**Kick-off: autonomous floor scrubber-dryer**

Our dealers are losing hotel, shop and office contracts because night cleaners are hard to find. They need a battery robot that sweeps, scrubs and dries hard floors in one pass, while guests are about. Plan for 1,000 a year.

**Work**
- Scrubbed path at least 350 mm. It must sweep to the skirting on at least one side.
- 17 litres of clean water and 14 litres of dirty.
- 1 m/s, and 2.5 hours of scrubbing per charge.
- Ramps of 8 degrees and steps of 10 mm, with full tanks.

**Size**
- At most 700 long, 600 wide and 800 mm high, for shop aisles and service lifts.
- At most 65 kg dry, so that two people can lift it into a van.

**Dock (existing)**
- The robot backs on to it. Charging contacts are 204 mm apart and 205 mm above the floor, 24 V and up to 15 A.
- Water couplings are 270 mm apart and 195 mm up, for hoses of 8 mm bore (fill) and 12 mm (drain).

**Safety**
- It must see people, low objects and stair edges.
- The emergency stop fits a 22 mm panel hole (IEC 60947-5-1), takes a 250 N blow and cuts all motors. Resetting it must start nothing.
- Stopped or without drive power, it holds on the ramp. One person can still push it away with at most 100 N on the level. The place pushed takes 180 N.
- Water spilt while filling must not reach the electronics.
- At most 70 dB(A) at 1 m.

**Care**
- Cleaners empty, wash and change the daily items without tools. Dealers do the rest with hand tools, from the outside.

We are an assembler of cleaning machines with a small sheet-metal shop. This volume won't pay for press dies, and our fitters work with hand tools and simple jigs.

The designer's answer:

I start with the loads. The water is 31 kg. I aim at 50 kg dry, but adding up the pieces gives about 58, so I size for 89 kg, or 873 N. An 8 degree ramp asks 873 x sin 8 = 121 N, rolling 0.02 x 873 = 17 N, and a wet squeegee pressed with 50 N about 40 N more.

**Fitting a 400 mm scrub between the wheels and the walls**

A single disc brush of 350 mm would use half the permitted length and leave litter lying. Two rollers of 70 mm, 71 apart, take 141 mm, scrub 400 wide and throw litter into a drawer behind them. They don't fit between the tyres, whose inner faces are 361 apart, so they go ahead of the axle.

Two driven wheels and one castor always stand on the floor. Driven wheels at mid-length would turn in less room, but they would take the rollers' place and need castors at both ends, which can lift a driven wheel on a step. My axle sits 118 behind the middle, the castor pivot 225 ahead. Tanks and battery are centred 41 behind the middle. If the whole machine balances there, the drive wheels carry (41 + 195) / 313 = 75%, or 327 N each, with the castor trailing.

The tanks stand side by side over the battery. Stacked, the lower one's mouth would be buried. Side by side, one rotational mould makes both, with 4 mm of HDPE for clean water and 5 mm for the recovery tank, which must bear the fan's 15 kPa; its bending and creep are still to be worked out. The clean tank holds 198 x 322 x 274 mm to its upper sensor. Less ribs, corners and pipe, that is 17.1 litres. Its overflow pipe is 89 mm from the tank's middle. On the ramp the water rises there by 89 x tan 8 = 12.5 mm, and the rim stands 14 above full.

**Driving, holding and being pushed**

A gear motor beside each wheel would fill the space that the exhaust needs. I buy 165 mm hub motors: 5.5 N m rated, 16 peak, with a spring-applied brake of 8 N m. At 116 rpm they give 1 m/s. The ramp with tools up asks 138 / 2 x 0.0825 = 5.7 N m each, and with the squeegee down 7.3, so climbs run on overload. On a 10 mm step the motors' reaction raises each drive wheel's load to 873 x 236 / (313 - 39.4) / 2 = 377 N, and lifting it takes 377 N x 39.4 mm = 14.8 N m. The brakes need only 5.0 N m each on the ramp.

The same brakes would add 2 x 8 / 0.0825 = 194 N to a push. A hold-to-run button on the back feeds the two brake coils from the battery, ahead of key and stop circuit. A small reserve battery inside the rear shell takes over when the main pack has shut itself off. While it is held, pushing with both tools left down takes 17 + 40 N and, if the rollers slide, 0.5 x 70 = 35 N more: 92 N on the level. Let go, and the brakes close.

Each wheel shaft lies in a milled aluminium bracket, held by a steel bar on its flat. The castor hangs from a bent steel hat, since it is 100 high and the chassis 172.

**Tools that follow the floor**

An actuator that held the brushes rigidly would try to carry the robot on every step. Mine only lifts. Run out, its upper pin rides in slots, and the tool floats from 10 below the floor to 25 above; parked, it is 30 up. Two 12 mm rods per tool slide in bushes at the ends of 127 mm sleeves. The deck presses with its own 70 N. The lighter rear tool gets two springs and presses with 50 N. On the way down, friction in the bushes can take about 34 N of that, so drying just after a step is to be tested.

A 100 W motor and a 16 to 48 tooth belt give each roller 0.32 x 3 = 0.96 N m, less losses. At 35 N and a friction of 0.5 it needs 35 x 0.5 x 0.035 = 0.6. When the 12 mm bristles have worn by 6.5, small skid wheels take the deck's weight.

At the front right a side brush reaches 270 mm from the midline, 22 beyond the base. Behind the axle come a curved squeegee and a mop, both about 500 wide, and the mop's fringes reach 270 from the midline on each side. Air and water go up to the recovery tank, where the air turns down through a screen, and leaves past a float ball, the fan and a foam-lined box under the chassis.

**What 1,000 a year allows**

Covers are drawn for injection moulds, whose cost still needs quotes: mostly PC-ABS with 3 mm walls, drafted, with bosses in the draw direction. Sheet metal is laser-cut, and its bends have inner radii equal to the thickness. The chassis is 3 mm steel with welded nuts, so fitters need no second spanner. Our own metal pieces below the chassis are stainless, aluminium or coated. Sleeves, rods and spindles are turned. Motors, actuators, valves, pump, sensors, computer and drivers are bought, so dealers can replace them as units.

**Wires, water and access**

Boards and drivers sit on one bulkhead ahead of the tanks. A raised edge and sealed grommets on the top deck are there to keep spills out. The supplies of wheels, rollers and fan run through a fused relay box and stay off the boards. Wheel leads leave through the hollow shafts; leads to the moving tools hang in loops, and their air hoses stretch.

Assembly runs upward: running gear and silencer under the chassis, then rear tool, brush deck, front skirt, pump and valves, side frames and tray, tanks, top deck and lid. The front comes as one module with its boards, the battery slides in from the left, and the side shells and hatches go on last. With the deck parked, the dust drawer slides out through the right hatch, and so do the rollers after one hand knob. Squeegee and mop slide out rearward with the bumper off.

**Check against the brief**

- Path: met, 400 mm scrubbed against 350. Sweeping to the skirting: met on the right only. There at least 48 mm next to the wall is swept and mopped but not scrubbed.
- Water: dirty met, 196 x 320 x 239 mm less ribs, corners and pipe, 14.5 litres. Clean isn't shown yet, 17.1 at the sensor's middle. Tanks 4 mm shorter would miss the 17 by 0.1. Filling those 2 mm higher would gain it, but would leave 12 mm to the overflow's rim, against the 12.5 that the ramp asks. There is only 0.1 to spare, and moulded tanks stray, so the first one must be filled to check, and its mould lengthened if it falls short. The recovery tank can fill first, which ends the run.
- Speed: met, 1 m/s at 116 of the motors' 200 rpm.
- Run time: met by calculation. The pack of 50 Ah holds 1,200 Wh and the average draw is 387 W. I keep a tenth back, partly for the brake release, so 1,080 / 387 = 2.8 hours. A pack of 40 Ah would give 2.2. The 50 Ah take 70 cells of 5 Ah: in seven staggered rows of ten, 21.8 mm apart, they fill 229 x 135 mm of the 231 x 140 inside the case. The 2.5 hours take 387 x 2.5 / 0.9 = 1,075 Wh, so the pack may lose a tenth with age. Trials must confirm the draw before it is ordered.
- Ramp and step: the ramp's torque is met at peak, 7.3 of 16 N m, not at continuous rating; how long the motors bear it is to be asked of their maker. A step takes 14.8, and with the squeegee down up to 14.8 + 1.7 = 16.5; one on the ramp itself, 14.8 + 5.0, is too much from a standstill. So steps need motors with more peak torque. Grip on wet floors is to be tested.
- Size: met, 595 x 540 x 715 against 700 x 600 x 800. Mass: met by estimate, 58 kg against 65; to be weighed.
- Dock: places met, contacts 204 apart and 205 up, couplings 270 and 195. The pack fills at 29.4 V and has no step-up converter, so whether the dock gives that must be confirmed.
- Sensing: to be tested. Lidar, depth cameras and ultrasonics cover people and low objects. The front drop sensors look only 37 mm ahead of the trailing castor's contact. Full motor braking, 388 N on 89 kg, needs 0.11 m from 1 m/s, so the depth camera must slow the robot before an edge. The drop sensors must come out from behind the front skirt, which hides the floor ahead, and look far enough to stop it alone on a wet floor; that distance is to be measured.
- Stop: cutting the motors and no restart are met by two contactors in series and a self-holding relay that only the key sets. If a single contactor welded shut, only the controller could still stop the drives. With two, the other one cuts them, and the next start is barred. The 22 mm hole is met, drawn at 22.3. For the 250 N blow, two posts in the lid, 27 mm from the button's centre, stand on buffers on the top deck; to be tested.
- Holding: the brakes' torque is met, 8 against 5.0 N m. The tyres need a grip of 121 / 654 = 0.19, and more when the robot faces downhill, to be tested on wet floors. Push: 92 N by calculation with both tools down, close to the limit of 100, so to be tested, and the drag of hub motors and side brush must still be added. From the main pack alone, the release would fail once that has shut itself off. The reserve battery in the button's lead holds 24 x 0.8 = 19 Wh, which gives the two coils their 20 W for nearly an hour. The 180 N on the rear shell is to be tested; on a ramp, use both hands. Backing downhill, the robot presses with 121 - 17 = 104 N on the hand at the button and can hold its own brakes open, so the release needs a speed limit.
- Spills and noise: to be tested. The reserve battery hangs below the top deck's rear edge, where spilt water can run down. Its case must be sealed to IP65, like the main pack's; the parts list doesn't ask for that yet.
- Care: met for drawer, rollers, side brush, squeegee, mop and tank caps. A set screw in the side brush would need a hex key, so its hub is pushed on to the shaft's flat and catches in a groove. How firmly it holds is to be tested. Dealers' access from the outside is to be tested.

One more trade-off is the lid. It has no catch, so its hinges' friction, 2 x 2.5 = 5 N m, is 1.5 times the lid's own 3.3. That makes it stiffer to shut. Hinges of 1.7 N m would just carry it, but once worn they would let it sink shut, perhaps on a hand.

The drop sensors' new place and reach, the wheel motors' higher peak torque and the brake release's speed limit are still to be worked out. The model that follows doesn't have them yet, and it can't be released before they are in.

design.py (build123d, millimetres) builds the pieces and their assembly, and ends with product, the parts list, where each made piece names the folder of its shop programs. Its other words: bodies: what moves as one, the first standing still; joins: how the copies of a body hold; joints: a tree, each at 0 in the pose drawn; holds_by: the pair that keeps a setting, or hand, or load; stops: copies that meet at the end of a range; couples: gears, screws, belts and cables; rolls: how it runs on the floor; springs: their two ends; cables: drawn only; order: each copy with the way it comes from, and how far; show: about six seconds of the product at work; along: threaded on before the wire is fixed; carries: the load of its use; yearly: how many are made in a year; spec: the ratings, loads, sizes and flows of such a product; drives: what moves each axis; tools: tool points with their payload. Part 1 of 5:

FILE: design.py
"""Autonomous floor scrubber-dryer. It drives toward -y; +x is its left side."""
import math
from bisect import bisect
from functools import cache

from build123d import *


# Base: grey skirts with hatches
WALL, SEAM, DRAFT = 3, 0.8, 1
BASE_HALF, BASE_FRONT, BASE_REAR = 248, -298, 297
BASE_FRONT_R, BASE_REAR_R = 60, 40
HEM, CREASE, BASE_TOP, SILL = 30, 163, 199, 156  # heights of the lower edge, the bevel, the front top and the sides' top
NOSE_BEVEL, TAIL_BEVEL, TAIL_CREASE = 8, 6, 143
HATCH_FRONT, HATCH_REAR, HATCH_TOP, HATCH_R = -235, 35, 110, 14
BUMPER_FRONT, BUMPER_TOP, GROOVE_FRONT = 155, 113, 92
BUMPER_NOTCH, HATCH_LIP = (166, 12, 4, 2), (-195, 3, 6)  # notch: middle, length, height, depth; lip: from, to, width
BUMPER_HEM = [(BUMPER_FRONT, HEM), (190, 42), (225, 56)]  # rises over the rear tool
NOTCH_FLOOR, NOTCH_HALF, NOTCH_CREASE = 170, (60, 76), 189  # half width at its floor and at the top
NOTCH_BACK = (-285, -277.5, -277)  # at the floor, at the crease and above the top
LOW_WINDOW, LOW_CAMERA_Z, LOW_CAMERA_Y = (76, 13), 180, -273
KEEPER_T, KEEPER_Z = 2, (106, 125)  # end plate and dust box pass under it with the deck parked
KEEPER_LEG, KEEPER_EAR, KEEPER_FOOT = (-200, 38), (-160, 92), (8, 47, 31, 42.5)  # leg and ear: rear and lower edge; foot: from, to, bottom, top
MAGNET_D, MAGNET_H, MAGNET_SPOTS = 8, 1.5, [(-215, 47), (-215, 96), (-170, 99), (27, 37)]
PEG_D, PEG_L, PEG_SPOTS = 5, 4, [(-215, 72), (15, 37)]  # two pegs carry each hatch
SILL_TAB, STRIP_SIZE, STRIP_Z = 30, (360, 12, 2), (70, 128)  # width of the skirts' tabs; impact strips inside the front and rear skirt
CATCH_HOLE, CATCH_NECK, CATCH_LIP, STUD_COLLAR = 10, 6, 2, 2  # ball studs and sockets of side shells, bumper and dust box

# Body: blue shells, visor and bands; sizes at the sill
BODY_HALF, BODY_FRONT, BODY_REAR = 245, -273, 274
BODY_FRONT_R, BODY_REAR_R = 85, 50
SIDE_LEAN, FRONT_LEAN, REAR_LEAN = 1.1, 2.3, 1.2
SLOT_TOP, SLOT_BACK, SLOT_R, BODY_TOP = 232, -152, 12, 632
BEVEL = 5  # visor and bands lie this far inside the shells
VISOR_SPLAY = 0.6  # draft of the visor's wings
# Heights round the body: 0 middle of the front, 1 to 2 front corner, 2 to 3 side, 3 to 4 rear corner, 5 middle of the rear
LIP = [(0, 445), (0.78, 445), (0.9, 451), (1, 463), (1.11, 483), (1.26, 511), (1.4, 534), (1.55, 551), (1.75, 565), (2, 571), (2.5, 585), (2.85, 598), (3, 606), (3.4, 616), (4, 619), (5, 619)]
SHOULDER = [(0, 405), (0.82, 405), (1, 412), (1.11, 432), (1.28, 478), (1.45, 510), (1.67, 531), (2, 541), (2.5, 554), (3, 577), (3.4, 586), (4, 589), (5, 589)]
BAND_SEAM = [(-66, 575), (-38, BODY_TOP)]
POD_X, POD_Z, POD_SIZE, POD_EYES, POD_RIM = 122, 603, (58, 36), 24, 2
SONAR_Y, SONAR_Z, SONAR_D = -127, 607, 20
HOOD_Z, HOOD_HALF, HOOD_TOP_HALF, HOOD_HIGH = 584, 85, 80, 42
HOOD_RIDGE, HOOD_WINDOW, HOOD_WALL, HOOD_BLEND = (49, 25, 14), (76, 17), 2, 25  # ridge: half width, height, reach
LENS_Z, PANEL_THREAD = 465, 20
ANTENNA_X, ANTENNA_Z, ANTENNA_SIZE = -90, 575, (80, 14, 2)  # inside the visor, above the metal of the bay
KEY_X, KEY_Z, KEY_Y, KEY_THREAD, KEY_SEAT = 165, 259, -267, 16, 4.2
VENT_Y, VENT_Z, VENT_SLOT, VENT_PITCH, VENT_COUNT = -214, 316, (2.2, 11), (4.8, 15), (8, 3)
WELL_D, WELL_WALL = 10, 2.2  # sunk seats of the rear shell's screws
PORT_X, PORT_Z, CONTACT_X, CONTACT_Z = 135, 195, 102, 205
REAR_LENS_Z, LIGHT_Z, LIGHT_SIZE, LIGHT_SCREW_X = 505, 560, (240, 18), 95
RESERVE_XZ, RESERVE_SIZE = (-120, 410), (52, 130, 28)  # the brake release's own battery, inside the rear shell
RELEASE_X, RELEASE_THREAD, RELEASE_DEPTH = -150, 22, 34  # the brake release button, beside the tail light, where the right hand pushes; hole as for the stop button
LINER_T, LINER_INSET, LIDAR_Y, LIDAR_D, LIDAR_FOOT = 2.5, 9, -245, 34, 204
SHROUD_HALF, SHROUD_Y, SHROUD_FOOT = 42, (-225, -197), 208

# Lid
LID_Z, LID_INSET = (634, 645, 687), 4  # rim, start of the bevel, top
LID_BEVEL, LID_R = (18, 36, 18), (70, 35)  # side, front, rear
STOP_Y, STOP_HOLE, STOP_TOP = 5, 22.3, 715  # 22 mm panel hole, IEC 60947-5-1
SCREEN_Y, SCREEN_GLASS, SCREEN_CASE, SCREEN_SINK = 128, (250, 164), (232, 146), 2
HINGE_X, HINGE_Y, HINGE_Z, HINGE_W, HINGE_LEAF, HINGE_HOLES = 152, 262, 636, 54, 6, 34
HINGE_ARM, HINGE_BACK, LID_OPENS = 27, 254, 90
HINGE_PLATE_T, HINGE_PLATE_Y, HINGE_ROWS = 4, (150, 244), (160, 212)  # two rows of bosses take the hinge's moment as push and pull
BUFFER_X, BUFFER_Y, STOP_POSTS = 140, -195, 27  # two more buffers take a blow on the stop button
LID_RIB, LID_RIB_FOOT, LID_RIB_FRONT = 2, 648, 130

# Frame
CHASSIS_T, UNDER, CHASSIS_HALF, CHASSIS_Y = 3, 172, 240, (-266, 262)
FLOOR = UNDER + CHASSIS_T
CHASSIS_CORNERS, CAMERA_NOTCH, HOSE_NOTCH = (34, 42), (50, -243), (-62, -6, 218)
ACTUATOR_WINDOW = (18, 72)
FRAME_FOOT, FRAME_TAB = 26, (16, 25)
FRAME_WINDOWS = [((0, 240), (152, 116), 5), *(((s * 122, 240), (44, 84), 12) for s in (1, -1)), *(((s * 74, 462), (130, 264), 15) for s in (1, -1))]  # middle, size, corner; the battery passes the first
WING_REAR, WING_SCREW_Y, SHELF_HALF, ROOF_Y, SHELF_Y = -135.5, -141, 150, -166, -262
MOUNT_HALF, MAST_REAR, PERCH_REAR = 32, -178, -221
FRAME_T, FRAME_X, FRAME_Y, FRAME_HALF, FRAME_TOP, FRAME_FLANGE = 1.5, 215, 41, 191, 623, 45
FRAME_FRONT, FRAME_REAR = FRAME_Y - FRAME_HALF, FRAME_Y + FRAME_HALF
TRAY_T, TRAY_TOP, TRAY_RIM, TRAY_SKIRT, TRAY_RELIEF = 2.5, 317, 340, 287, (82, 299)  # relief over the battery: half length, lower edge
PANEL_T, BULKHEAD_Y, BULKHEAD_HALF, BULKHEAD_Z = 2, -230, 168, (250, 565)
COVER_T, COVER_HALF, COVER_Z = 1.5, 202, (325, 612)
TOP_T, TOP_FRONT, TOP_TAB, TOP_DAM = 3, -240, (66, 30), (130, 16)  # tabs for the hinges: width, depth; dam against spills: half length, height
TOP_DECK = FRAME_TOP + TOP_T
TUBE_Y, TUBE_SIZE, TUBE_HALF = -180, (30, 20, 2), 215  # cross member over the castor
BOSS_D, PILOT, BOSS_DRAFT = 8.6, 3.35, 0.6  # for 4.2 mm thread-forming screws
CLEAR = {3: 3.4, 4: 4.5, 5: 5.5, 6: 6.6, 8: 9}  # ISO 273, medium
CLINCH_HOLE = {3: 4.2, 4: 5.4, 5: 6.4}
WELD_HOLE, WELD_NUT = {4: 6, 5: 7}, {4: (9, 3.5), 5: (10, 4)}  # DIN 929: width across flats and height
RIVET_HOLE = 7  # for M5 rivet nuts

# Running gear
AXLE_Y, WHEEL_D, WHEEL_W, WHEEL_X, RIM_D = 118, 165, 45, 203, 132
AXLE_Z = WHEEL_D / 2
SHAFT_D, SHAFT_FLAT, SHAFT_BORE = 16, 6.5, 8.5  # the motor's lead leaves through the bore
BRACKET_X, BRACKET_T, BRACKET_W, BRACKET_BOLTS, BRACKET_WINDOW, CLAMP_T = 163, 30, 72, 48, (28, 54, 40, 7), 12
BRACKET_THREAD = (20, 24)  # M8: depth of thread and of hole
BRACKET_H = UNDER - (AXLE_Z - SHAFT_FLAT + 1)  # the clamp bar stands 1 off, so that it bears on the flat
CASTOR_Y, CASTOR_H, CASTOR_D, CASTOR_TRAIL, CASTOR_HOLES = -225, 100, 75, 30, (61.5, 51.5)
HAT_T, HAT_HALF, HAT_BRIM, HAT_L = 4, 59, 94, 76  # the castor's plate
BRUSH_WEB, BRUSH_FLANGES, BRUSH_BRACKET_W, BRUSH_PILOT = 26, (32, 50), 50, 22
BRUSH_X, BRUSH_Y, BRUSH_R, BRUSH_MOTOR_Z, BRUSH_PCD = -192, -220, 78, 54, 28
BRUSH_CATCH = (7.2, 16, 17.2)  # groove in the brush's shaft, and ridge in its hub: diameter, from, to

# Lifts, alike for deck and rear tool; heights with the tool on the floor
# An actuator only lifts. Run out, its upper pin rides in the towers' slots, and the tool follows the floor from SINK below to FLOAT - SINK above it.
RAISE, SINK, FLOAT = 30, 10, 35
STROKE = RAISE + SINK
DECK_Y, TOOL_Y = -58, 178
BEAM_Z, BEAM_T, BEAM_GAP, BEAM_HALF, BEAM_H = 76, 2, 35, 96, 28
LOW_PIN_Z, TOP_PIN_Z, PIN_D = 88, 258, 6
TOWER_HALF, TOWER_FOOT, TOWER_TIP = 25, 26, 12
SLEEVE_D, SLEEVE_BORE, SLEEVE_H, SLEEVE_DROP, SLEEVE_FLANGE, SLEEVE_PCD = 20, 14, 66, 61, (47, 5), 36
ROD_X, ROD_D, ROD_L = 80, 12, FLOOR + SLEEVE_H + 1 - BEAM_Z - BEAM_T + SINK
SPRING_D, SPRING_WIRE, SPRING_COILS, SPRING_FREE = 25, 1.5, 11, 135  # 2 x 13 N and its weight press the rear tool down with 50 N; the deck presses by its 70 N of weight
SLEEVE_WAY, SLEEVE_SEAT = 13.7, 16  # drilled through, and reamed this deep at each end
SPRING_L = UNDER - BEAM_Z - BEAM_T

# Brush deck; heights with the rollers on the floor
ROLLER_YS, ROLLER_D, ROLLER_HALF, CORE_D = (-110, -39), 70, 200, 46
ROLLER_Z, ROLLER_MID = ROLLER_D / 2, sum(ROLLER_YS) / 2
SKIN_T, PLATE_T, PLATE_X = 1.5, 3, 206
DECK_FRONT, DECK_REAR, LIP_Z, LIP_FRONT = -149.5, 32.5, 48, -182
PLATE_FRONT, PLATE_REAR, PLATE_FOOT, PLATE_NOSE, END_TOP, IDLER_Z = -152, -3.5, 17, 27, 75, (54, 80)
SKID_Y, SKID_Z, SKID_W, RAMP_Y, RAMP_ANGLE = (-122, -8), 7.5, 29, -126, 30  # each skid's ramp rises to the plate's front
SKID_WHEEL_D, SKID_WHEEL_Z, SKID_WINDOW = 22, 17.5, (12, 24, 21)  # the wheels carry the deck when the bristles are half worn; window: from and to outside the plate's inner face, length
DRIVE_PLATE = [(SKID_Y[0], PLATE_FOOT), (-2, PLATE_FOOT), (-2, 11, 2), (32, 11, 3), (32, 84, 10), (-12, 132, 8), (-137, 132, 8), (PLATE_FRONT, 90, 10), (PLATE_FRONT, PLATE_NOSE, 3)]
LIP_ROWS, CASTOR_BAY, BELT_TAKE_UP = {-174: range(70, 200, 20), -162: range(60, 190, 20)}, 70.5, 3
SPRAY_Y, SPRAY_D, SPRAY_X, SPRAY_TOP, SPRAY_BEND, JET_PITCH, JETS = -136, 8, -172, 118, 20, 37, 9
SPRAY_Z = BEAM_Z + SPRAY_D / 2
BEARING = (12, 28, 8)  # 6001
HOUSING_D, HOUSING_FLANGE, HOUSING_LIP, HOUSING_PCD = 35, (53, 4), (24.5, 2), 44
DOG_D, DOG_L, DOG_PIN, PULLEY_SEAT = 16, 22, 12, (10, 22, 42)
IDLER_CONE = (7, 9)  # the idlers' tips find the rollers by themselves: small end and length
HAIR_GUARD = (28, -2.3, -3.8)  # a collar that runs close to the housing
PITCH, TEETH, BELT_W, BELT_SPAN, BELT_X = 3, (16, 48), 9, 72, 212  # HTD 3M, 243 long
MOTOR_Z, MOTOR_PCD, MOTOR_PILOT = ROLLER_Z + BELT_SPAN, 38.9, 25
SPACER_L, GUARD_HALF, GUARD_FOOT, GUARD_Z = 26, 62.5, 20, 62
GUARD_TONGUE, GUARD_SLOT = 8, (3, 8.5)  # a tongue on each of the belt guard's legs stands in a slot of the drive plate, so that it can't turn on its screw
ROLLER_PLAY = 1.5  # at each end
CORE_RELIEF = (50, 2)  # the core ends short of the bristles, clear of the housings' screws: diameter and depth
# The dust box is a drawer as long as the rollers, which throw over its front edge; it slides out through the right hatch
BOX_X, BOX_Y, BOX_FLOOR, BOX_TOP, BOX_WALL, BOX_MOUTH = (-PLATE_X, PLATE_X - STUD_COLLAR - CATCH_LIP), (-2, 32), 13.5, 74, 2, 56
BOX_PULL, BOX_PLAY, BOX_DRAINS, BOX_CATCH_Z = (30, 18), 0.5, range(-160, 200, 40), 58  # pull: reach and depth
RAIL_LIP, RAIL_HALF, RAIL_END = 22, 172, 27  # the rail's back is low beside the tyres
DUCT_X, DUCT_Y, DUCT_D, DUCT_BORE, PARTITION_SIZE = -47, 13, 36, 32, (46, 39)

# Rear tool
TOOL_HALF, SQUEEGEE_HALF, SQUEEGEE_R, SQUEEGEE_Y = 250, 238, 1130, 232  # radius and apex of the front blade's face
BLADE_T, CHANNEL, SQUEEGEE_TOP, SQUEEGEE_FOOT = 3, 20, 38, 15
BLADE_H, BLADE_TIP, NOTCH_PITCH, NOTCHES, NOTCH_SIZE = 35, 14, 50, 9, (5, 6)
STRAP_T, STRAP_H, STRAP_Z, STRAP_ANGLES = 1, 16, 25, (-11, -6.6, -2.2, 2.2, 6.6, 11)
ARC_Y = SQUEEGEE_Y - SQUEEGEE_R
NOTCH_ANGLES = [math.degrees((k - (NOTCHES - 1) / 2) * NOTCH_PITCH / SQUEEGEE_R) for k in range(NOTCHES)]
SPIGOT_Y, SPIGOT_TOP = SQUEEGEE_Y + BLADE_T + CHANNEL / 2, 68
MOP_GAP, MOP_REAR, MOP_T, MOP_PLATE_T, FRINGE_HALF, FRINGE_TOP = 32, 293, 12, 3, 270, 57
MOP_RAMP = (14, 10)  # the pad's leading edge rides up a 10 mm step: length and height
CARRIER_WEB, CARRIER_REAR, KNOB_XY, MOP_POST_XY = 198, 250, (70, 220), (88, 276)
MOP_POST_L = BLADE_H - MOP_T - MOP_PLATE_T

# Tanks, air and water
TANK_X, TANK_SIZE, TANK_R = 106, (206, 330, 300), 20
TANK_TOP, TANK_PLAY, TANK_PAD = TRAY_TOP + TANK_SIZE[2], 4, (40, 7.5)  # a moulded tank strays: it has play at each end, and foam pads under the top deck hold it down
TANK_WALLS = (4, 5)  # one mould; the recovery tank is thicker, to bear 15 kPa
LEVEL_Z = {"clean level": 360, "clean full": 595, "recovery level": 561}  # 2, 17 and 14 litres
LEVEL_D, LEVEL_H, LEVEL_LEAD = 28, 16, 12  # each sensor lies on its tank's wall; its lead leaves the rim this far from the wall
HOLDER_D, HOLDER_H, HOLDER_BORE, HOLDER_NOTCH = 33, 15, LEVEL_D - 0.1, (4, 5)  # it is pressed into a ring; the notch for the lead, wide and deep
TANK_RIBS, RIB_R, RIB_DEPTH = (-60, 60), 30, 6
MOUTH_Y, MOUTH_D, CAP_D, CAP_EARS, CAP_EAR_W, CAP_TURN, CAP_SEAT = 58, 120, 150, 86, 26, 30, 4.8  # a cap's ears seat on the tank's own nuts
GASKET, PIPE_GASKET = (132, 146, 8), (35.5, 44, 8)  # soft EPDM sponge, 14 to 25 kPa: bore, diameter, thickness; they are squeezed by about a third and a quarter
SOCKET_TOP, SOCKET_D, SOCKET_BORE = TRAY_TOP - 4, 52, 42  # the standpipe's gasket slides in the fan's socket
FAN_X, FAN_Y, FAN_FOOT, FAN_FEET_R, FAN_OUTLET = -150, -62, 190, 36, (34, 72, 75)
# Air enters and leaves the recovery tank by bends over its top, whose mouths look down; a ball floats up into the second
PIPE_Z, BEND_Z, BEND_R, BEND_MOUTH, INLET_Y, RETURN_X = (292, 621), 643, 20, 600, 160, -88
BALL_D, BALL_TRAVEL, SCREEN_DEPTH = 40, 36, 24
BALL_SEAT = math.sqrt(BALL_D ** 2 - DUCT_BORE ** 2) / 2
CAGE_DEPTH = BALL_SEAT + BALL_TRAVEL + BALL_D / 2 + 2
DAMPER_Y, DAMPER_Z, DAMPER_H, DAMPER_BARB, DAMPER_POST_X = 237, 255, 50, 22, -88
EXHAUST_Y, EXHAUST_FOOT, EXHAUST_HOLE = 74, 160, 42
PAN_HALF, PAN_Y, PAN_FOOT, PAN_WALL, PAN_SLOTS = 140, (40, 108), 44, 2, (range(20, 125, 10), 5, 56, 92)  # the silencer; its slots: places, width, from, to
FOAM_SIZE = (240, 100, 10, 8)
BARB, DRAIN_BARB, NIPPLE_WALL = 9, 13, 1.5  # for hose of 8 and 12 mm bore
OUTLET_XY, FILL_XY, DRAIN_XY = (162, -90), (PORT_X, 140), (-PORT_X, 100)
OVERFLOW_XY, OVERFLOW_D, OVERFLOW_BORE, OVERFLOW_Z = (102, 130), 20, 16, (168, 609)  # the clean tank breathes and overflows through it, on to the floor; near the tank's middle, its rim stays dry on a ramp
DUMP_XY, DUMP_Z, DUMP_D, DUMP_BORE, DUMP_REACH, TAP_THREAD = (-148, 150), 280, 29, 25, 40, 32  # a hand tap empties the recovery tank without power
BATTERY_Z, BATTERY_SIZE, BATTERY_FLANGE, BATTERY_PLUG_Z = FLOOR + 8, (237, 146, 112), (94, 2), 265  # it slides out on the left; flange: half length, thickness
PUMP_XY, VALVE_XYS = (150, -76), [(40, -114), (-PORT_X, 206), (PORT_X, 206)]
CLIP_RISE, LANES = 4.75, {"tool lift": 34, "tail light": 18, "rear lens": 4, "drain valve": -20, "fill valve": 56, "plus": 78, "minus": -CONTACT_X, "release": -66}  # leads under the tray
WHEEL_LANES, WHEEL_LANE_Z, BRAKE_BRANCH_Y = (120, -80), 304, -90  # the wheels' leads, and where each brake's pair leaves the sheath
LID_LANE, LID_LOOP = 16, 40  # and on the top deck; the screen's lead has a loop along the hinge
BOARD_SIZE, BOARD_T, BOARD_HOLES, BOARD_RISE = (150, 96), 1.6, (140, 86), 10
POWER_XZ, CONTROL_XZ = (-50, 312), (-50, 416)
# Sockets on the boards: across and up from the board's middle
POWER_PLUGS = {
    "battery": (40, -32), "charge": (-52, -30), "coil": (64, 10), "computer": (-52, 38), "logic": (-28, 38), "key": (-6, 38), "stop": (16, 38),
    "release": (49, -2), "brake outputs": (65, -7), "left brake": (66, -17), "right brake": (66, -30)}
CONTROL_PLUGS = {
    "damper": (-58, -38), "drain valve": (-47, -38), "tail light": (-36, -38), "spray valve": (-25, -38), "fill valve": (-14, -38), "pump": (-3, -38),
    "side brush": (11, -38), "deck lift": (25, -38), "tool lift": (39, -38), "drives": (57, -32), "logic": (62, -14), "battery": (62, -4), "roller driver": (62, 6),
    "clean level": (62, 22), "recovery level": (-62, 25), "front guards": (-60, 10), "rear guards": (-60, -5), "fan": (-62, -16), "clean full": (-23, 38),
    "right sonar": (-56, 38), "right pod": (-40, 38), "computer": (-6, 38), "wheel driver": (12, 38), "left pod": (36, 38), "left sonar": (52, 38)}

X, Y, Z = Vector(1, 0, 0), Vector(0, 1, 0), Vector(0, 0, 1)
UP, DOWN = (Align.CENTER, Align.CENTER, Align.MIN), (Align.CENTER, Align.CENTER, Align.MAX)
CUT, KEEP = Mode.SUBTRACT, Mode.INTERSECT


def tan(degrees):
    return math.tan(math.radians(degrees))


def at(x, y, z, out=Z):
    """A place whose z axis points out of the work, as a screw's does."""
    return Plane((x, y, z), x_dir=Y if abs(out.X) > 0.9 else (X - out * out.X), z_dir=out).location


def pair(x, y, z, out=Z):
    """A place on the left and its twin on the right."""
    return [at(x, y, z, out), at(-x, y, z, Vector(-out.X, out.Y, out.Z))]


def behind(places, grip):
    """Where the nuts of these screws sit."""
    return [p * Pos(0, 0, -grip) * Rot(180, 0, 0) for p in places]


def within(frames, places):
    return [f * p for f in frames for p in places]


def circle(place, pcd, count, start):
    return [place * Rot(0, 0, start + k * 360 / count) * Pos(pcd / 2, 0, 0) for k in range(count)]


def front_y(z, inset=0):
    return BODY_FRONT + (z - SILL) * tan(FRONT_LEAN) + inset


def rear_y(z, inset=0):
    return BODY_REAR - (z - SILL) * tan(REAR_LEAN) - inset


def side_x(z, inset=0):
    return BODY_HALF - (z - SILL) * tan(SIDE_LEAN) - inset


def base_x(z, inset=0):
    return BASE_HALF - (z - HEM) * tan(DRAFT) - inset


def on_visor(x, z):
    return at(x, front_y(z, BEVEL), z, Vector(0, -1, tan(FRONT_LEAN)).normalized())


def on_rear(x, z):
    return at(x, rear_y(z), z, Vector(0, 1, tan(REAR_LEAN)).normalized())


def on_base(side, y, z, inset):
    return at(side * base_x(z, inset), y, z, Vector(side, 0, tan(DRAFT)).normalized())


def on_squeegee(angle, depth):
    """A place on the line of bolts, depth behind the front blade's face, looking forward."""
    return Pos(0, ARC_Y, 0) * Rot(0, 0, angle) * at(0, SQUEEGEE_R + depth, STRAP_Z, -Y)


# Where things sit
SIDES = (1, -1)
RAISED = Pos(0, 0, RAISE)  # the deck is parked
FRAMES = [Pos(0, FRAME_Y, 0), Pos(0, FRAME_Y, 0) * Rot(0, 0, 180)]
WHEELS = [Pos(0, AXLE_Y, AXLE_Z) * Rot(0, 0, turn) * Pos(WHEEL_X, 0, 0) * Rot(0, 90, 0) for turn in (0, 180)]
BRACKETS = pair(BRACKET_X, AXLE_Y, UNDER)
CASTOR = Pos(0, CASTOR_Y, CASTOR_H)
BRUSH = at(BRUSH_X, BRUSH_Y, BRUSH_MOTOR_Z, -Z)
BRUSH_HUB = BRUSH * Rot(0, 0, 225)
LIFTS = [Pos(0, DECK_Y, 0), Pos(0, TOOL_Y, 0)]
BEAMS = [RAISED * LIFTS[0] * Pos(0, 0, BEAM_Z), LIFTS[1] * Pos(0, 0, BEAM_Z)]
TOWERS = within(LIFTS, [Rot(0, 0, turn) * Pos(0, BEAM_GAP / 2, FLOOR) for turn in (0, 180)])
SLEEVES = within(LIFTS, pair(ROD_X, 0, FLOOR))
BUSHES = within(SLEEVES, [at(0, 0, SLEEVE_H), at(0, 0, -SLEEVE_DROP, -Z)])
CASES = [LIFTS[0] * Pos(0, 0, TOP_PIN_Z), LIFTS[1] * Pos(0, 0, TOP_PIN_Z + SINK)]  # the deck hangs, the rear tool floats
RODS = within(BEAMS, pair(ROD_X, 0, BEAM_T))
TOP_PINS = within(CASES, [at(0, -BEAM_GAP / 2 - BEAM_T, 0, -Y)])
LOW_PINS = within(BEAMS, [at(0, -BEAM_GAP / 2 - BEAM_T, LOW_PIN_Z - BEAM_Z, -Y)])
DRIVE_ENDS = [at(PLATE_X - 2 * BEARING[2], y, ROLLER_Z, X) for y in ROLLER_YS]
IDLER_ENDS = [Pos(0, 2 * y, 0) * Rot(0, 0, 180) * end for y, end in zip(ROLLER_YS, DRIVE_ENDS)]
ENDS = within([RAISED], DRIVE_ENDS + IDLER_ENDS)
MOTORS = [at(PLATE_X, y, MOTOR_Z, X) for y in ROLLER_YS]
ROLLERS = [RAISED * at(0, y, ROLLER_Z, X) for y in ROLLER_YS]
PULLEYS = [[RAISED * at(BELT_X, y, z, X) for y in ROLLER_YS] for z in (MOTOR_Z, ROLLER_Z)]
SKID_WHEELS = within([RAISED], pair(PLATE_X + PLATE_T, ROLLER_MID, SKID_WHEEL_Z, X))
TANKS = pair(TANK_X, FRAME_Y, TRAY_TOP)
CAPS = [Pos(s * TANK_X, MOUTH_Y, TANK_TOP + CAP_SEAT) * Rot(0, 0, -s * CAP_TURN) for s in SIDES]
TANK_PADS = pair(44, -82, FRAME_TOP, -Z) + pair(168, 166, FRAME_TOP, -Z)
PIPE, OVERFLOW, DUMP = at(FAN_X, FAN_Y, PIPE_Z[0]), at(*OVERFLOW_XY, OVERFLOW_Z[0]), at(*DUMP_XY, DUMP_Z)
NIPPLES, DRAIN = [at(*OUTLET_XY, TRAY_TOP, -Z), at(*FILL_XY, TRAY_TOP, -Z)], at(*DRAIN_XY, TRAY_TOP, -Z)
INLET, RETURN = at(DUCT_X, INLET_Y, BEND_MOUTH), at(RETURN_X, FAN_Y, BEND_MOUTH) * Rot(0, 0, 90)  # the mouths of the two bends
BALL = RETURN * Pos(0, 0, -BALL_SEAT - BALL_TRAVEL)
FAN, DAMPER = at(FAN_X, FAN_Y, FAN_FOOT), at(DUCT_X, DAMPER_Y, DAMPER_Z)
EXHAUST = at(FAN_X + FAN_OUTLET[0], EXHAUST_Y, FAN_FOOT + FAN_OUTLET[2])
FOAM = at(0, PAN_Y[0] + PAN_WALL + (UNDER - PAN_FOOT) / 2 * tan(DRAFT), (UNDER + PAN_FOOT) / 2, Vector(0, 1, tan(DRAFT)).normalized())
BUFFERS = pair(BUFFER_X, BUFFER_Y, TOP_DECK, -Z) + [at(0, STOP_Y + s * STOP_POSTS, TOP_DECK, -Z) for s in SIDES]
HINGES = pair(HINGE_X, HINGE_Y, HINGE_Z)
HOOD = on_visor(0, HOOD_Z)
HOOD_FACE = HOOD * at(0, HOOD_RIDGE[1] / 2, HOOD_RIDGE[2] / 2, Vector(0, -HOOD_RIDGE[2], HOOD_RIDGE[1]).normalized())
CAMERA_SIZE = (90, 25, 25)
CAMERAS = [HOOD_FACE * Pos(0, 0, -7), at(0, LOW_CAMERA_Y, LOW_CAMERA_Z, -Y)]
LENSES = [on_visor(0, LENS_Z), on_rear(0, REAR_LENS_Z)]
PORTS = [on_rear(s * PORT_X, PORT_Z) for s in SIDES]
TAP = on_rear(DUMP_XY[0], DUMP_Z)
CONTACTS = [on_rear(s * CONTACT_X, CONTACT_Z) for s in SIDES]
PODS = [on_visor(s * POD_X, POD_Z) for s in SIDES]
ANTENNA = behind([on_visor(ANTENNA_X, ANTENNA_Z)], WALL)[0]
RESERVE = behind([on_rear(*RESERVE_XZ)], WALL)[0]
SONARS = pair(side_x(SONAR_Z, BEVEL + 1), SONAR_Y, SONAR_Z, X)
KEY = at(KEY_X, KEY_Y, KEY_Z, -Y)
STOP = at(0, STOP_Y, LID_Z[2])
RELEASE = on_rear(RELEASE_X, LIGHT_Z)
MAGNETS = [on_base(s, y, z, WALL) for s in SIDES for y, z in MAGNET_SPOTS]
KEEPERS = [on_base(1, 0, 0, WALL + KEEPER_T), on_base(-1, 0, 0, WALL) * Rot(180, 0, 0)]
STRIPS = [at(0, y + s * (WALL + (z - HEM) * tan(DRAFT)), z, Vector(0, s, -tan(DRAFT)).normalized()) for s, y, z in zip(SIDES, (BASE_FRONT, BASE_REAR), STRIP_Z)]
DROPS = pair(104, -232, UNDER, -Z) + pair(141, 178, UNDER, -Z)
BAY = BULKHEAD_Y + PANEL_T  # the bulkhead's rear face
BOARDS = [at(x, BULKHEAD_Y + BOARD_RISE, z, Y) for x, z in (POWER_XZ, CONTROL_XZ)]
COMPUTER, WHEEL_DRIVER, ROLLER_DRIVER, CONTACTOR = (at(x, BAY, z, Y) for x, z in ((-62, 516), (68, 516), (82, 416), (82, 312)))
LEVELS = [at(s * TANK_X, FRAME_Y - TANK_SIZE[1] / 2, z, -Y) * Rot(Z=90 + 90 * s) for s, z in zip((1, 1, -1), LEVEL_Z.values())]  # leads inward
CATCHES = [p for z in (215, 500) for s in SIDES for p in pair(FRAME_X, FRAME_Y + s * 168, z, X)]
BUMPER_CATCHES = pair(120, 284, BUMPER_TOP) + pair(235.5, 215, BUMPER_TOP)
BOX_CATCH = at(BOX_X[1], sum(BOX_Y) / 2, BOX_CATCH_Z, X)
TRAY_CLIPS = [at(x, y, TRAY_TOP - TRAY_T, -Z) for x in LANES.values() for y in (-36, 145)]
DECK_CLIPS = pair(LID_LANE, 200, TOP_DECK)
FAN_FEET = circle(at(FAN_X, FAN_Y, FLOOR), 2 * FAN_FEET_R, 3, 0)
DAMPER_POSTS = [at(DAMPER_POST_X, DAMPER_Y + s * 14, FLOOR) for s in SIDES]
GUARD_POST = at(PLATE_X + PLATE_T, ROLLER_MID, GUARD_Z, X)
GUARD_LEGS = [ROLLER_MID + s * (GUARD_HALF - SKIN_T / 2) for s in SIDES]
MOP_POSTS = pair(*MOP_POST_XY, MOP_T + MOP_PLATE_T)
GROMMET_HOLE = 20
# Leads of both wheels, side brush, rollers and low camera, and the spray hose
CHASSIS_GROMMETS = [at(x, y, FLOOR) for x, y in ((120, 162), (-112, 150), (-140, -146), (104, -132), (-12, -135), (SPRAY_X, SPRAY_Y))]
BAY_GROMMETS, DECK_GROMMETS = [at(145, BAY, 335, Y), at(-145, BAY, 450, Y)], pair(14, -152, TOP_DECK)  # key switch and lens; screen and stop button
DOWEL_HOLE = 3.98  # reamed, so that the dowel stands square while it is tacked
DOWELS = [at(-PLATE_X + PLATE_T, ROLLER_MID + s * 63.5, 68, -X) for s in SIDES]
BOX_STUD_SEAT = behind([BOX_CATCH], -CATCH_LIP - STUD_COLLAR)[0]

# Screws: each place is the middle of the face that the head bears on. Machine screws without a locking nut take medium threadlocker
FRAME_FEET = [at(FRAME_X - 15, y, FLOOR + FRAME_T) for y in (-162, 0, 162)]
FRAME_SCREWS = within(FRAMES, FRAME_FEET)
TRAY_SCREWS = [p for s in SIDES for p in pair(FRAME_X, FRAME_Y + s * 120, 299, X)]
BULKHEAD_SCREWS = [p for z in (360, 530) for p in pair(FRAME_X + PANEL_T, WING_SCREW_Y, z, X)]  # reached with the side shells off; the front hangs on the upper two, and comes away with its boards
COVER_SCREWS = [p for z in (345, 585) for p in pair(188, FRAME_FRONT, z, -Y)]
TOP_SCREWS = [p for s in SIDES for p in pair(FRAME_X - 15, FRAME_Y + s * 178, TOP_DECK)]
FRONT_SCREWS = [p for z in (275, 395) for p in pair(140, BAY, z, Y)]
VISOR_SCREWS = [p for z in (490, 545) for p in pair(140, BAY, z, Y)]
BALL_STUDS, BUMPER_STUDS = (behind(places, -CATCH_LIP - STUD_COLLAR) for places in (CATCHES, BUMPER_CATCHES))
BAND_SCREWS = [p for y in (-50, 110) for p in pair(FRAME_X - FRAME_T, FRAME_Y + y, 612, -X)]
REAR_SCREWS = [p for z in (200, 550) for p in pair(180, FRAME_REAR + WALL, z, Y)]
NOSE_SCREWS = pair(228, -220, UNDER, -Z) + pair(112, -250, UNDER, -Z)
WING_SCREWS = pair(232.5, -124, FLOOR) + pair(232.5, 18, FLOOR)
TAIL_SCREWS = pair(232.5, 53, FLOOR) + pair(232.5, 190, FLOOR) + pair(120, 253, FLOOR)
PAN_SCREWS = pair(100, PAN_Y[0] - 7, UNDER - PAN_WALL, -Z) + pair(80, PAN_Y[1] + 7, UNDER - PAN_WALL, -Z)
DROP_SCREWS = behind(DROPS, CHASSIS_T)
LINER_SCREWS = pair(115, -212, UNDER, -Z)
CEILING_SCREWS = pair(100, -248, BULKHEAD_Z[0] + PANEL_T)
LIDAR_SCREWS = pair(21, LIDAR_Y, BULKHEAD_Z[0] + PANEL_T)
BRACKET_SCREWS = within(BRACKETS, [at(0, s * BRACKET_BOLTS / 2, CHASSIS_T) for s in SIDES])
CLAMP_SCREWS = within(BRACKETS, [at(0, s * BRACKET_BOLTS / 2, -BRACKET_H - 1 - CLAMP_T, -Z) for s in SIDES])  # tightened to 8 N m
CASTOR_BOLTS = [p for s in SIDES for p in pair(CASTOR_HOLES[0] / 2, CASTOR_Y + s * CASTOR_HOLES[1] / 2, CASTOR_H + HAT_T)]
CASTOR_SCREWS = [p for s in SIDES for p in pair(81, CASTOR_Y + s * 22, UNDER - HAT_T, -Z)]
BRUSH_SCREWS = [at(BRUSH_X + 45, BRUSH_Y + s * 14, UNDER - PANEL_T, -Z) for s in SIDES]
GEARBOX_SCREWS = circle(BRUSH * Pos(0, 0, PANEL_T), BRUSH_PCD, 4, 45)
TOWER_FEET = pair(14, 17, BEAM_T)
TOWER_SCREWS = within(TOWERS, TOWER_FEET)
SLEEVE_HOLES = [at(0, s * SLEEVE_PCD / 2, SLEEVE_FLANGE[1]) for s in SIDES]
ROD_SCREWS = behind(RODS[:2], BEAM_T + SKIN_T) + behind(RODS[2:], BEAM_T + PANEL_T)
STOP_WASHERS = within(RODS, [at(0, 0, ROD_L)])
HOUSING_HOLES = circle(at(0, 0, 2 * BEARING[2] + PLATE_T), HOUSING_PCD, 3, 90)
MOTOR_HOLES = circle(at(0, 0, PLATE_T), MOTOR_PCD, 4, 45)
END_KNOB = at(-PLATE_X - PLATE_T, ROLLER_MID, 64, -X)
POST_SCREWS = behind([RAISED * GUARD_POST], PLATE_T) + behind(MOP_POSTS, MOP_PLATE_T)
SQUEEGEE_KNOBS = pair(*KNOB_XY, SQUEEGEE_TOP + PANEL_T)
MOP_KNOBS = within(MOP_POSTS, [at(0, 0, MOP_POST_L + WALL)])
CAP_HOLES = [at(0, s * CAP_EARS, WALL) for s in SIDES]
STRAP_BOLTS = [on_squeegee(a, -STRAP_T) for a in STRAP_ANGLES]
BATTERY_SCREWS = [at(FRAME_X + BATTERY_FLANGE[1], FRAME_Y + s * 87, z, X) for z in (200, 278) for s in SIDES]
BATTERY_PADS = [at(FRAME_X - BATTERY_SIZE[0] + 16, FRAME_Y + s * 45, FLOOR, -Z) for s in SIDES]
PUMP_HOLES, VALVE_HOLES = pair(29, 0, 2), [at(0, s * 23, 2) for s in SIDES]
BATTERY, PUMP, VALVES = at(FRAME_X, FRAME_Y, BATTERY_Z), at(*PUMP_XY, FLOOR), [Pos(*xy, FLOOR) * Rot(0, 0, turn) for xy, turn in zip(VALVE_XYS, (0, 90, 90))]
WATER_SCREWS = within([PUMP], PUMP_HOLES) + within(VALVES, VALVE_HOLES)
BOARD_SCREWS = within(BOARDS, [p for s in SIDES for p in pair(BOARD_HOLES[0] / 2, s * BOARD_HOLES[1] / 2, BOARD_T)])
MODULE_HOLES = [at(0, s * 28, -PANEL_T, -Z) for s in SIDES]
MODULE_SCREWS = within([COMPUTER, WHEEL_DRIVER, ROLLER_DRIVER, CONTACTOR], MODULE_HOLES)
CAMERA_SCREWS = within(CAMERAS, pair(22.5, 0, -CAMERA_SIZE[2] - PANEL_T, -Z))
MAST_SCREWS = pair(20, -188, BULKHEAD_Z[1] + PANEL_T)
PERCH_SCREWS = pair(20, -230, UNDER - PANEL_T, -Z)
LIGHT_SCREWS = behind([on_rear(s * LIGHT_SCREW_X, LIGHT_Z) for s in SIDES], WALL)
HINGE_SCREWS = within(HINGES, pair(HINGE_HOLES / 2, HINGE_BACK + HINGE_LEAF - HINGE_Y, -HINGE_ARM, Y))
LEAF_SCREWS = within(HINGES, pair(HINGE_HOLES / 2, -HINGE_ARM, -HINGE_LEAF / 2, -Z))
LID_SCREWS = within(HINGES, [p for y in HINGE_ROWS for p in pair(HINGE_HOLES / 2, y - HINGE_Y, HINGE_LEAF / 2, -Z)])
SLEEVE_SCREWS = within(SLEEVES, SLEEVE_HOLES)
WASHER_T = 1.6
STOP_SCREWS = within(STOP_WASHERS, [at(0, 0, WASHER_T)])
HOUSING_SCREWS = within(ENDS, HOUSING_HOLES)
MOTOR_SCREWS = within(within([RAISED], MOTORS), MOTOR_HOLES)
SHOULDER_L = 20
SKID_SCREWS = within(SKID_WHEELS, [Pos(0, 0, SHOULDER_L)])
FAN_SCREWS = behind(FAN_FEET, CHASSIS_T)
DAMPER_SCREWS = within(DAMPER_POSTS, [at(0, 0, DAMPER_Z - FLOOR + 4)])
CAP_KNOBS = within(CAPS, CAP_HOLES)
DECK_KNOBS = within([RAISED], [END_KNOB, GUARD_POST * Pos(0, 0, SPACER_L + SKIN_T)])
SET_SCREW_L, PULLEY_SCREW_Z = 5, 16.5
SET_SCREWS = [*within(PULLEYS[0], [at(3.5 + SET_SCREW_L, 0, PULLEY_SCREW_Z, X)]), *within(PULLEYS[1], [at(4.5 + SET_SCREW_L, 0, PULLEY_SCREW_Z, X)])]
TRAY_NUTS, TOP_NUTS = behind(TRAY_SCREWS, FRAME_T + TRAY_T), behind(TOP_SCREWS, TOP_T + FRAME_T)
COVER_NUTS, BULKHEAD_NUTS, REAR_NUTS = behind(COVER_SCREWS, FRAME_T + COVER_T), behind(BULKHEAD_SCREWS, PANEL_T + FRAME_T), behind(REAR_SCREWS, WALL + FRAME_T)
BATTERY_NUTS, LEAF_NUTS = behind(BATTERY_SCREWS, BATTERY_FLANGE[1] + FRAME_T), behind(LEAF_SCREWS, HINGE_LEAF + HINGE_PLATE_T)
MAST_NUTS, HINGE_NUTS, END_NUT = behind(MAST_SCREWS, 2 * PANEL_T), behind(HINGE_SCREWS, HINGE_LEAF + TOP_T), behind(DECK_KNOBS[:1], 2 * PLATE_T)
CHASSIS_NUTS = {
    d: [at(p.position.X, p.position.Y, *((UNDER, -Z) if p.position.Z > UNDER else (FLOOR, Z))) for p in screws]
    for d, screws in ((4, SLEEVE_SCREWS + WATER_SCREWS + PERCH_SCREWS + DAMPER_POSTS + PAN_SCREWS), (5, FRAME_SCREWS + CASTOR_SCREWS + BRUSH_SCREWS + TOWER_SCREWS))}
STANDOFFS = within(BOARD_SCREWS, [Pos(0, 0, -BOARD_T - BOARD_RISE)])
LID_INSERTS, TANK_NUTS, SQUEEGEE_INSERTS = (within(places, [Pos(0, 0, -grip)]) for places, grip in ((LID_SCREWS, HINGE_PLATE_T), (CAP_KNOBS, WALL + CAP_SEAT), (SQUEEGEE_KNOBS, PANEL_T)))
CASTOR_NUTS, STRAP_NUTS = behind(CASTOR_BOLTS, HAT_T + 2.5), behind(STRAP_BOLTS, CHANNEL + 2 * (BLADE_T + STRAP_T))
NUT_H, LUG_T = 5.2, 1.7  # the charging leads' lugs lie between two nuts, so that no plastic is in the joint
PANEL_NUTS, CONTACT_WASHERS, TAP_NUT = behind(LENSES + PORTS, WALL), behind(CONTACTS, WALL), behind([TAP], WALL)[0]
CONTACT_NUTS = behind(CONTACTS, WALL + WASHER_T) + behind(CONTACTS, WALL + WASHER_T + NUT_H + LUG_T)
LUGS = within(CONTACT_NUTS[:2], [Pos(0, 0, NUT_H) * Rot(0, 0, 90)])
PIN_GRIP = BEAM_GAP + 2 * BEAM_T + 0.3
PIN_CLIPS = within(TOP_PINS + LOW_PINS, [Pos(0, 0, -PIN_GRIP - 0.72)])
SPINDLE_CLIPS, DOG_PINS = within(ENDS, [Pos(0, 0, 2 * BEARING[2] + 0.02)]), within(ENDS[:2], [at(-15, 0, -DOG_PIN, X)])
BEARINGS = within(ENDS, [Pos(0, 0, 0), Pos(0, 0, BEARING[2])])

# Hose ends: each place looks along its barb, toward the hose
PUMP_BARBS, VALVE_BARBS = [at(12, -14, 47), at(-23, -38, 20, -X)], pair(16, 0, 20, X)
BARB_L = 14
clamps = lambda barbs, along=BARB_L / 2: within(barbs, [Pos(0, 0, along)])
PUMP_CLAMPS, VALVE_CLAMPS = clamps(within([PUMP], PUMP_BARBS)), clamps(within(VALVES, VALVE_BARBS))
TANK_CLAMPS, PORT_CLAMPS = clamps([*NIPPLES, DRAIN], 16), behind(PORTS, 19)
SPRAY_CLAMP = [RAISED * at(SPRAY_X, SPRAY_Y, SPRAY_TOP - 7)]
DUMP_CLAMPS = [DUMP * at(0, DUMP_REACH - 8, 0, Y), behind([TAP], 26)[0]]
STUB_L, STUB_Z, EXHAUST_REACH = 24, BEAM_Z + SKIN_T, 40
DAMPER_BARBS = [at(0, 0, -DAMPER_BARB, -Z), at(0, -DAMPER_H / 2 - DAMPER_BARB, DAMPER_H / 2, -Y), at(0, 0, DAMPER_H + DAMPER_BARB)]  # from the squeegee, from the dust box, to the tank

CUFFS = [
    at(0, SPIGOT_Y, SPIGOT_TOP), RAISED * at(DUCT_X, DUCT_Y, STUB_Z + STUB_L), *within([DAMPER], DAMPER_BARBS), at(DUCT_X, DAMPER_Y, BEND_MOUTH, -Z),
    FAN * at(*FAN_OUTLET, Y), EXHAUST * at(0, -EXHAUST_REACH, 0, -Y)]
STRAINERS = [p * at(0, 0, 10, -Z) for p in (INLET, RETURN)]


# Sketches and features that many pieces share

def lay(axis, level, u, v):
    """A point of a sketch across an axis: (y, z) across X, (x, z) across Y, (x, y) across Z."""
    return Vector(*{"X": (level, u, v), "Y": (u, level, v), "Z": (u, v, level)}[axis])


def rounded_wire(corners):
    """A closed outline through (point, radius) corners."""
    spans = []
    for (a, _), (b, r), (c, _) in zip(corners[-1:] + corners, corners, corners[1:] + corners[:1]):
        u, v = (a - b).normalized(), (c - b).normalized()
        half = math.radians(u.get_angle(v)) / 2
        spans.append((b + u * (r / math.tan(half)), b + (u + v).normalized() * (r / math.sin(half) - r), b + v * (r / math.tan(half))) if r else (b, None, b))
    edges = []
    for (start, middle, end), following in zip(spans, spans[1:] + spans[:1]):
        if middle is not None:
            edges.append(Edge.make_three_point_arc(start, middle, end))
        if (following[0] - end).length > 1e-6:
            edges.append(Edge.make_line(end, following[0]))
    return Wire(edges)


def outline(axis, level, points):
    """A sketch through (u, v) or (u, v, corner radius)."""
    return Face(rounded_wire([(lay(axis, level, *p[:2]), p[2] if len(p) > 2 else 0) for p in points]))


def rectangle(axis, level, u0, u1, v0, v1, r=0):
    return outline(axis, level, [(u0, v0, r), (u1, v0, r), (u1, v1, r), (u0, v1, r)])


def mirrored(points):
    """The whole outline from its right half."""
    return list(points) + [(-p[0], *p[1:]) for p in points[::-1]]


def strip(axis, level, points, t):
    """The section of bent sheet. The points follow one face, the metal lies to their left, and the inner radius is t."""
    p = [Vector(*q) for q in points]
    ways = [(b - a).normalized() for a, b in zip(p, p[1:])]
    lefts = [Vector(-w.Y, w.X) for w in ways]
    near, far = [(p[0], 0)], [(p[0] + lefts[0] * t, 0)]
    for corner, a, b, n, m in zip(p[1:], ways, ways[1:], lefts, lefts[1:]):
        inward = a.cross(b).Z > 0
        near.append((corner, 2 * t if inward else t))
        far.append((corner + (n + m) * (t / (1 + n.dot(m))), t if inward else 2 * t))
    rim = near + [(p[-1], 0), (p[-1] + lefts[-1] * t, 0)] + far[::-1]
    return outline(axis, level, [(q.X, q.Y, r) for q, r in rim])


def turned(points):
    """The half section of a round piece through (diameter, z)."""
    return outline("Y", 0, [(p[0] / 2, *p[1:]) for p in points])


def drill(places, d, depth=8):
    with Locations(*places):
        Hole(d / 2, depth)


def bosses(places, grip, reach, d=BOSS_D, pilot=PILOT):
    """Cored bosses that start grip beyond each screw's head and run on for reach(place) to the inside of the wall."""
    tips = [(p * Pos(0, 0, -grip), reach(p.position)) for p in places]
    for tip, length in tips:
        with Locations(tip):
            Cone(d / 2 + (length + 1.2) * tan(BOSS_DRAFT), d / 2, length + 1.2, align=DOWN)
            Cone(pilot / 2 - length * tan(BOSS_DRAFT), pilot / 2, length - 0.2, align=DOWN, mode=CUT)


def plan(z, half, front, rear, front_r, rear_r):
    return outline("Z", z, mirrored([(half, front, front_r), (half, rear, rear_r)]))


def zone(points, x0=-300, x1=300):
    """What lies within a side view's outline."""
    return Solid.extrude(outline("X", x0, points), X * (x1 - x0))


def box(x0, x1, y0, y1, z0, z1):
    return Solid.make_box(x1 - x0, y1 - y0, z1 - z0, Plane((x0, y0, z0)))


def ruled(*sections):
    return Solid.make_loft([s.outer_wire() for s in sections], ruled=True)


# The skin: each form is the outside, or what lies inset from it

def height(table, s):
    """A smooth curve through the table that never overshoots it."""
    rates = [(b[1] - a[1]) / (b[0] - a[0]) for a, b in zip(table, table[1:])]
    slopes = [0, *(2 * p * q / (p + q) if p * q > 0 else 0 for p, q in zip(rates, rates[1:])), 0]
    k = min(bisect([row[0] for row in table], s), len(table) - 1) - 1
    (s0, a), (s1, b) = table[k:k + 2]
    t, h = (s - s0) / (s1 - s0), s1 - s0
    return (1 + 2 * t) * (1 - t) ** 2 * a + t * (1 - t) ** 2 * h * slopes[k] + t * t * (3 - 2 * t) * b + t * t * (t - 1) * h * slopes[k + 1]


def on_body(s, z, inset):
    """The point at station s round the body (negative on the right side)."""
    side, s = math.copysign(1, s), abs(s)
    front, rear = Vector(side_x(z) - BODY_FRONT_R, front_y(z) + BODY_FRONT_R), Vector(side_x(z) - BODY_REAR_R, rear_y(z) - BODY_REAR_R)
    along = min(max(s - 2, 0), 1)
    centre = front + (rear - front) * along
    r = BODY_FRONT_R + (BODY_REAR_R - BODY_FRONT_R) * along - inset
    x = centre.X * min(s, 5 - s, 1) if not 2 < s < 3 else side_x(z, inset) - r
    turn = math.pi / 2 * (min(max(s - 1, 0), 1) + min(max(s - 3, 0), 1))
    return Vector(side * (x + r * math.sin(turn)), centre.Y - r * math.cos(turn), z)


def girdle(level, inset, lift=0):
    """A line round the body at a height, or along a table of heights."""
    edges = []
    for s0, s1, count in ((-1, 1, 40), (1, 2, 12), (2, 3, 12), (3, 4, 8), (4, 6, 2), (6, 7, 8), (7, 8, 12), (8, 9, 12)):
        stations = [s0 + (s1 - s0) * k / count for k in range(count + 1)]
        stations = [s - 10 if s > 5 else s for s in stations]
        points = [on_body(s, (height(level, abs(s)) if isinstance(level, list) else level) + lift, inset) for s in stations]
        edges.append(Edge.make_spline(points, parameters=[k / count for k in range(count + 1)]))
    return Wire(edges)


def body_plan(z, inset):
    return plan(z, side_x(z, inset), front_y(z, inset), rear_y(z, inset), BODY_FRONT_R - inset, BODY_REAR_R - inset)


@cache
def body_form(inset):
    """The blue body: it leans in, and a bevel runs from its shoulder up to its lip."""
    return Solid.make_loft([girdle(SILL - 60, inset), girdle(SHOULDER, inset), girdle(LIP, inset + BEVEL), girdle(BODY_TOP + 60, inset + BEVEL)], ruled=True)


@cache
def above_lip(lift):
    return Solid.make_loft([girdle(BODY_TOP + 90, -10), girdle(LIP, -10, lift), girdle(LIP, 20, lift), girdle(BODY_TOP + 80, 20)], ruled=True)


@cache
def visor_form(inset):
    """The visor: its wings spread toward the bands."""
    sections = []
    for z in (LIP[0][1] - 60, BODY_TOP + 60):
        front, r = front_y(z, BEVEL + inset), BODY_FRONT_R - BEVEL - inset
        half = lambda y: side_x(z, BEVEL + inset) + (y - BAND_SEAM[1][0]) * tan(VISOR_SPLAY)
        sections.append(outline("Z", z, mirrored([(half(front), front, r), (half(60), 60)])))
    return ruled(*sections)


@cache
def band_form(inset):
    return ruled(body_plan(LIP[0][1], BEVEL + inset), body_plan(BODY_TOP + 60, BEVEL + inset))


def front_seam(shift):
    """The seam between front and side shells, just inside the corner, from below to above."""
    return [(front_y(z) + BODY_FRONT_R - 4 + shift, z) for z in (SILL - 100, BODY_TOP + 100)]


def rear_seam(shift):
    return [(rear_y(z) - BODY_REAR_R + 3 + shift, z) for z in (SILL - 100, BODY_TOP + 100)]


def band_seam(shift):
    (y0, z0), (y1, z1) = BAND_SEAM
    return [(y0 + (y1 - y0) * (z - z0) / (z1 - z0) + shift, z) for z in (z0 - 30, z1 + 30)]


def ahead_of(seam):
    return zone(seam + [(seam[1][0], 900), (-500, 900), (-500, 0), (seam[0][0], 0)])


def base_plan(z, inset, nose=0, tail=0):
    d = (z - HEM) * tan(DRAFT) + inset
    return plan(z, BASE_HALF - d, BASE_FRONT + d + nose, BASE_REAR - d - tail, BASE_FRONT_R - d, BASE_REAR_R - d)


@cache
def nose_form(inset):
    """The front of the base, with its bevel and the notch for the low camera."""
    with BuildPart() as form:
        add(ruled(base_plan(HEM - 50, inset), base_plan(CREASE - inset / 8, inset), base_plan(BASE_TOP - inset, inset, nose=NOSE_BEVEL * (1 - inset / (BASE_TOP - CREASE)))))
        sections = []
        for z, back in zip((NOTCH_FLOOR - inset, NOTCH_CREASE - inset / 5, BASE_TOP + 5), NOTCH_BACK):
            half = NOTCH_HALF[0] + (NOTCH_HALF[1] - NOTCH_HALF[0]) * (z - NOTCH_FLOOR) / (BASE_TOP - NOTCH_FLOOR) + 1.15 * inset
            sections.append(outline("Z", z, mirrored([(half + 8, BASE_FRONT - 12), (half - 4, back + inset, 3 + inset)])))
        loft(sections, ruled=True, mode=CUT)
    return form.part


@cache
def tail_form(inset, top=SILL):
    """The rear of the base, up to the sill with its bevel, or up to the bumper's top."""
    bevel = [base_plan(TAIL_CREASE - inset / 4, inset)] if top == SILL else []
    return ruled(base_plan(HEM - 50, inset), *bevel, base_plan(top - inset, inset, tail=TAIL_BEVEL * (1 - inset / 16) if bevel else 0))


def bumper_seam(z, shift):
    return BUMPER_FRONT + shift - (BUMPER_TOP - z) * tan(BOSS_DRAFT), z


def hatch_outline(gap):
    return [(HATCH_FRONT + gap - (HATCH_TOP + 60) * tan(BOSS_DRAFT), -60), (HATCH_REAR + 60, -60), (HATCH_REAR + 60, HATCH_TOP - gap), (HATCH_FRONT + gap, HATCH_TOP - gap, HATCH_R - gap)]


def slot_outline(gap):
    """All that lies behind the slot and above the sill, where the side shells come down."""
    return [(SLOT_BACK + gap, SILL + gap, SLOT_R - gap), (400, SILL + gap), (400, 900), (SLOT_BACK + gap, 900)]
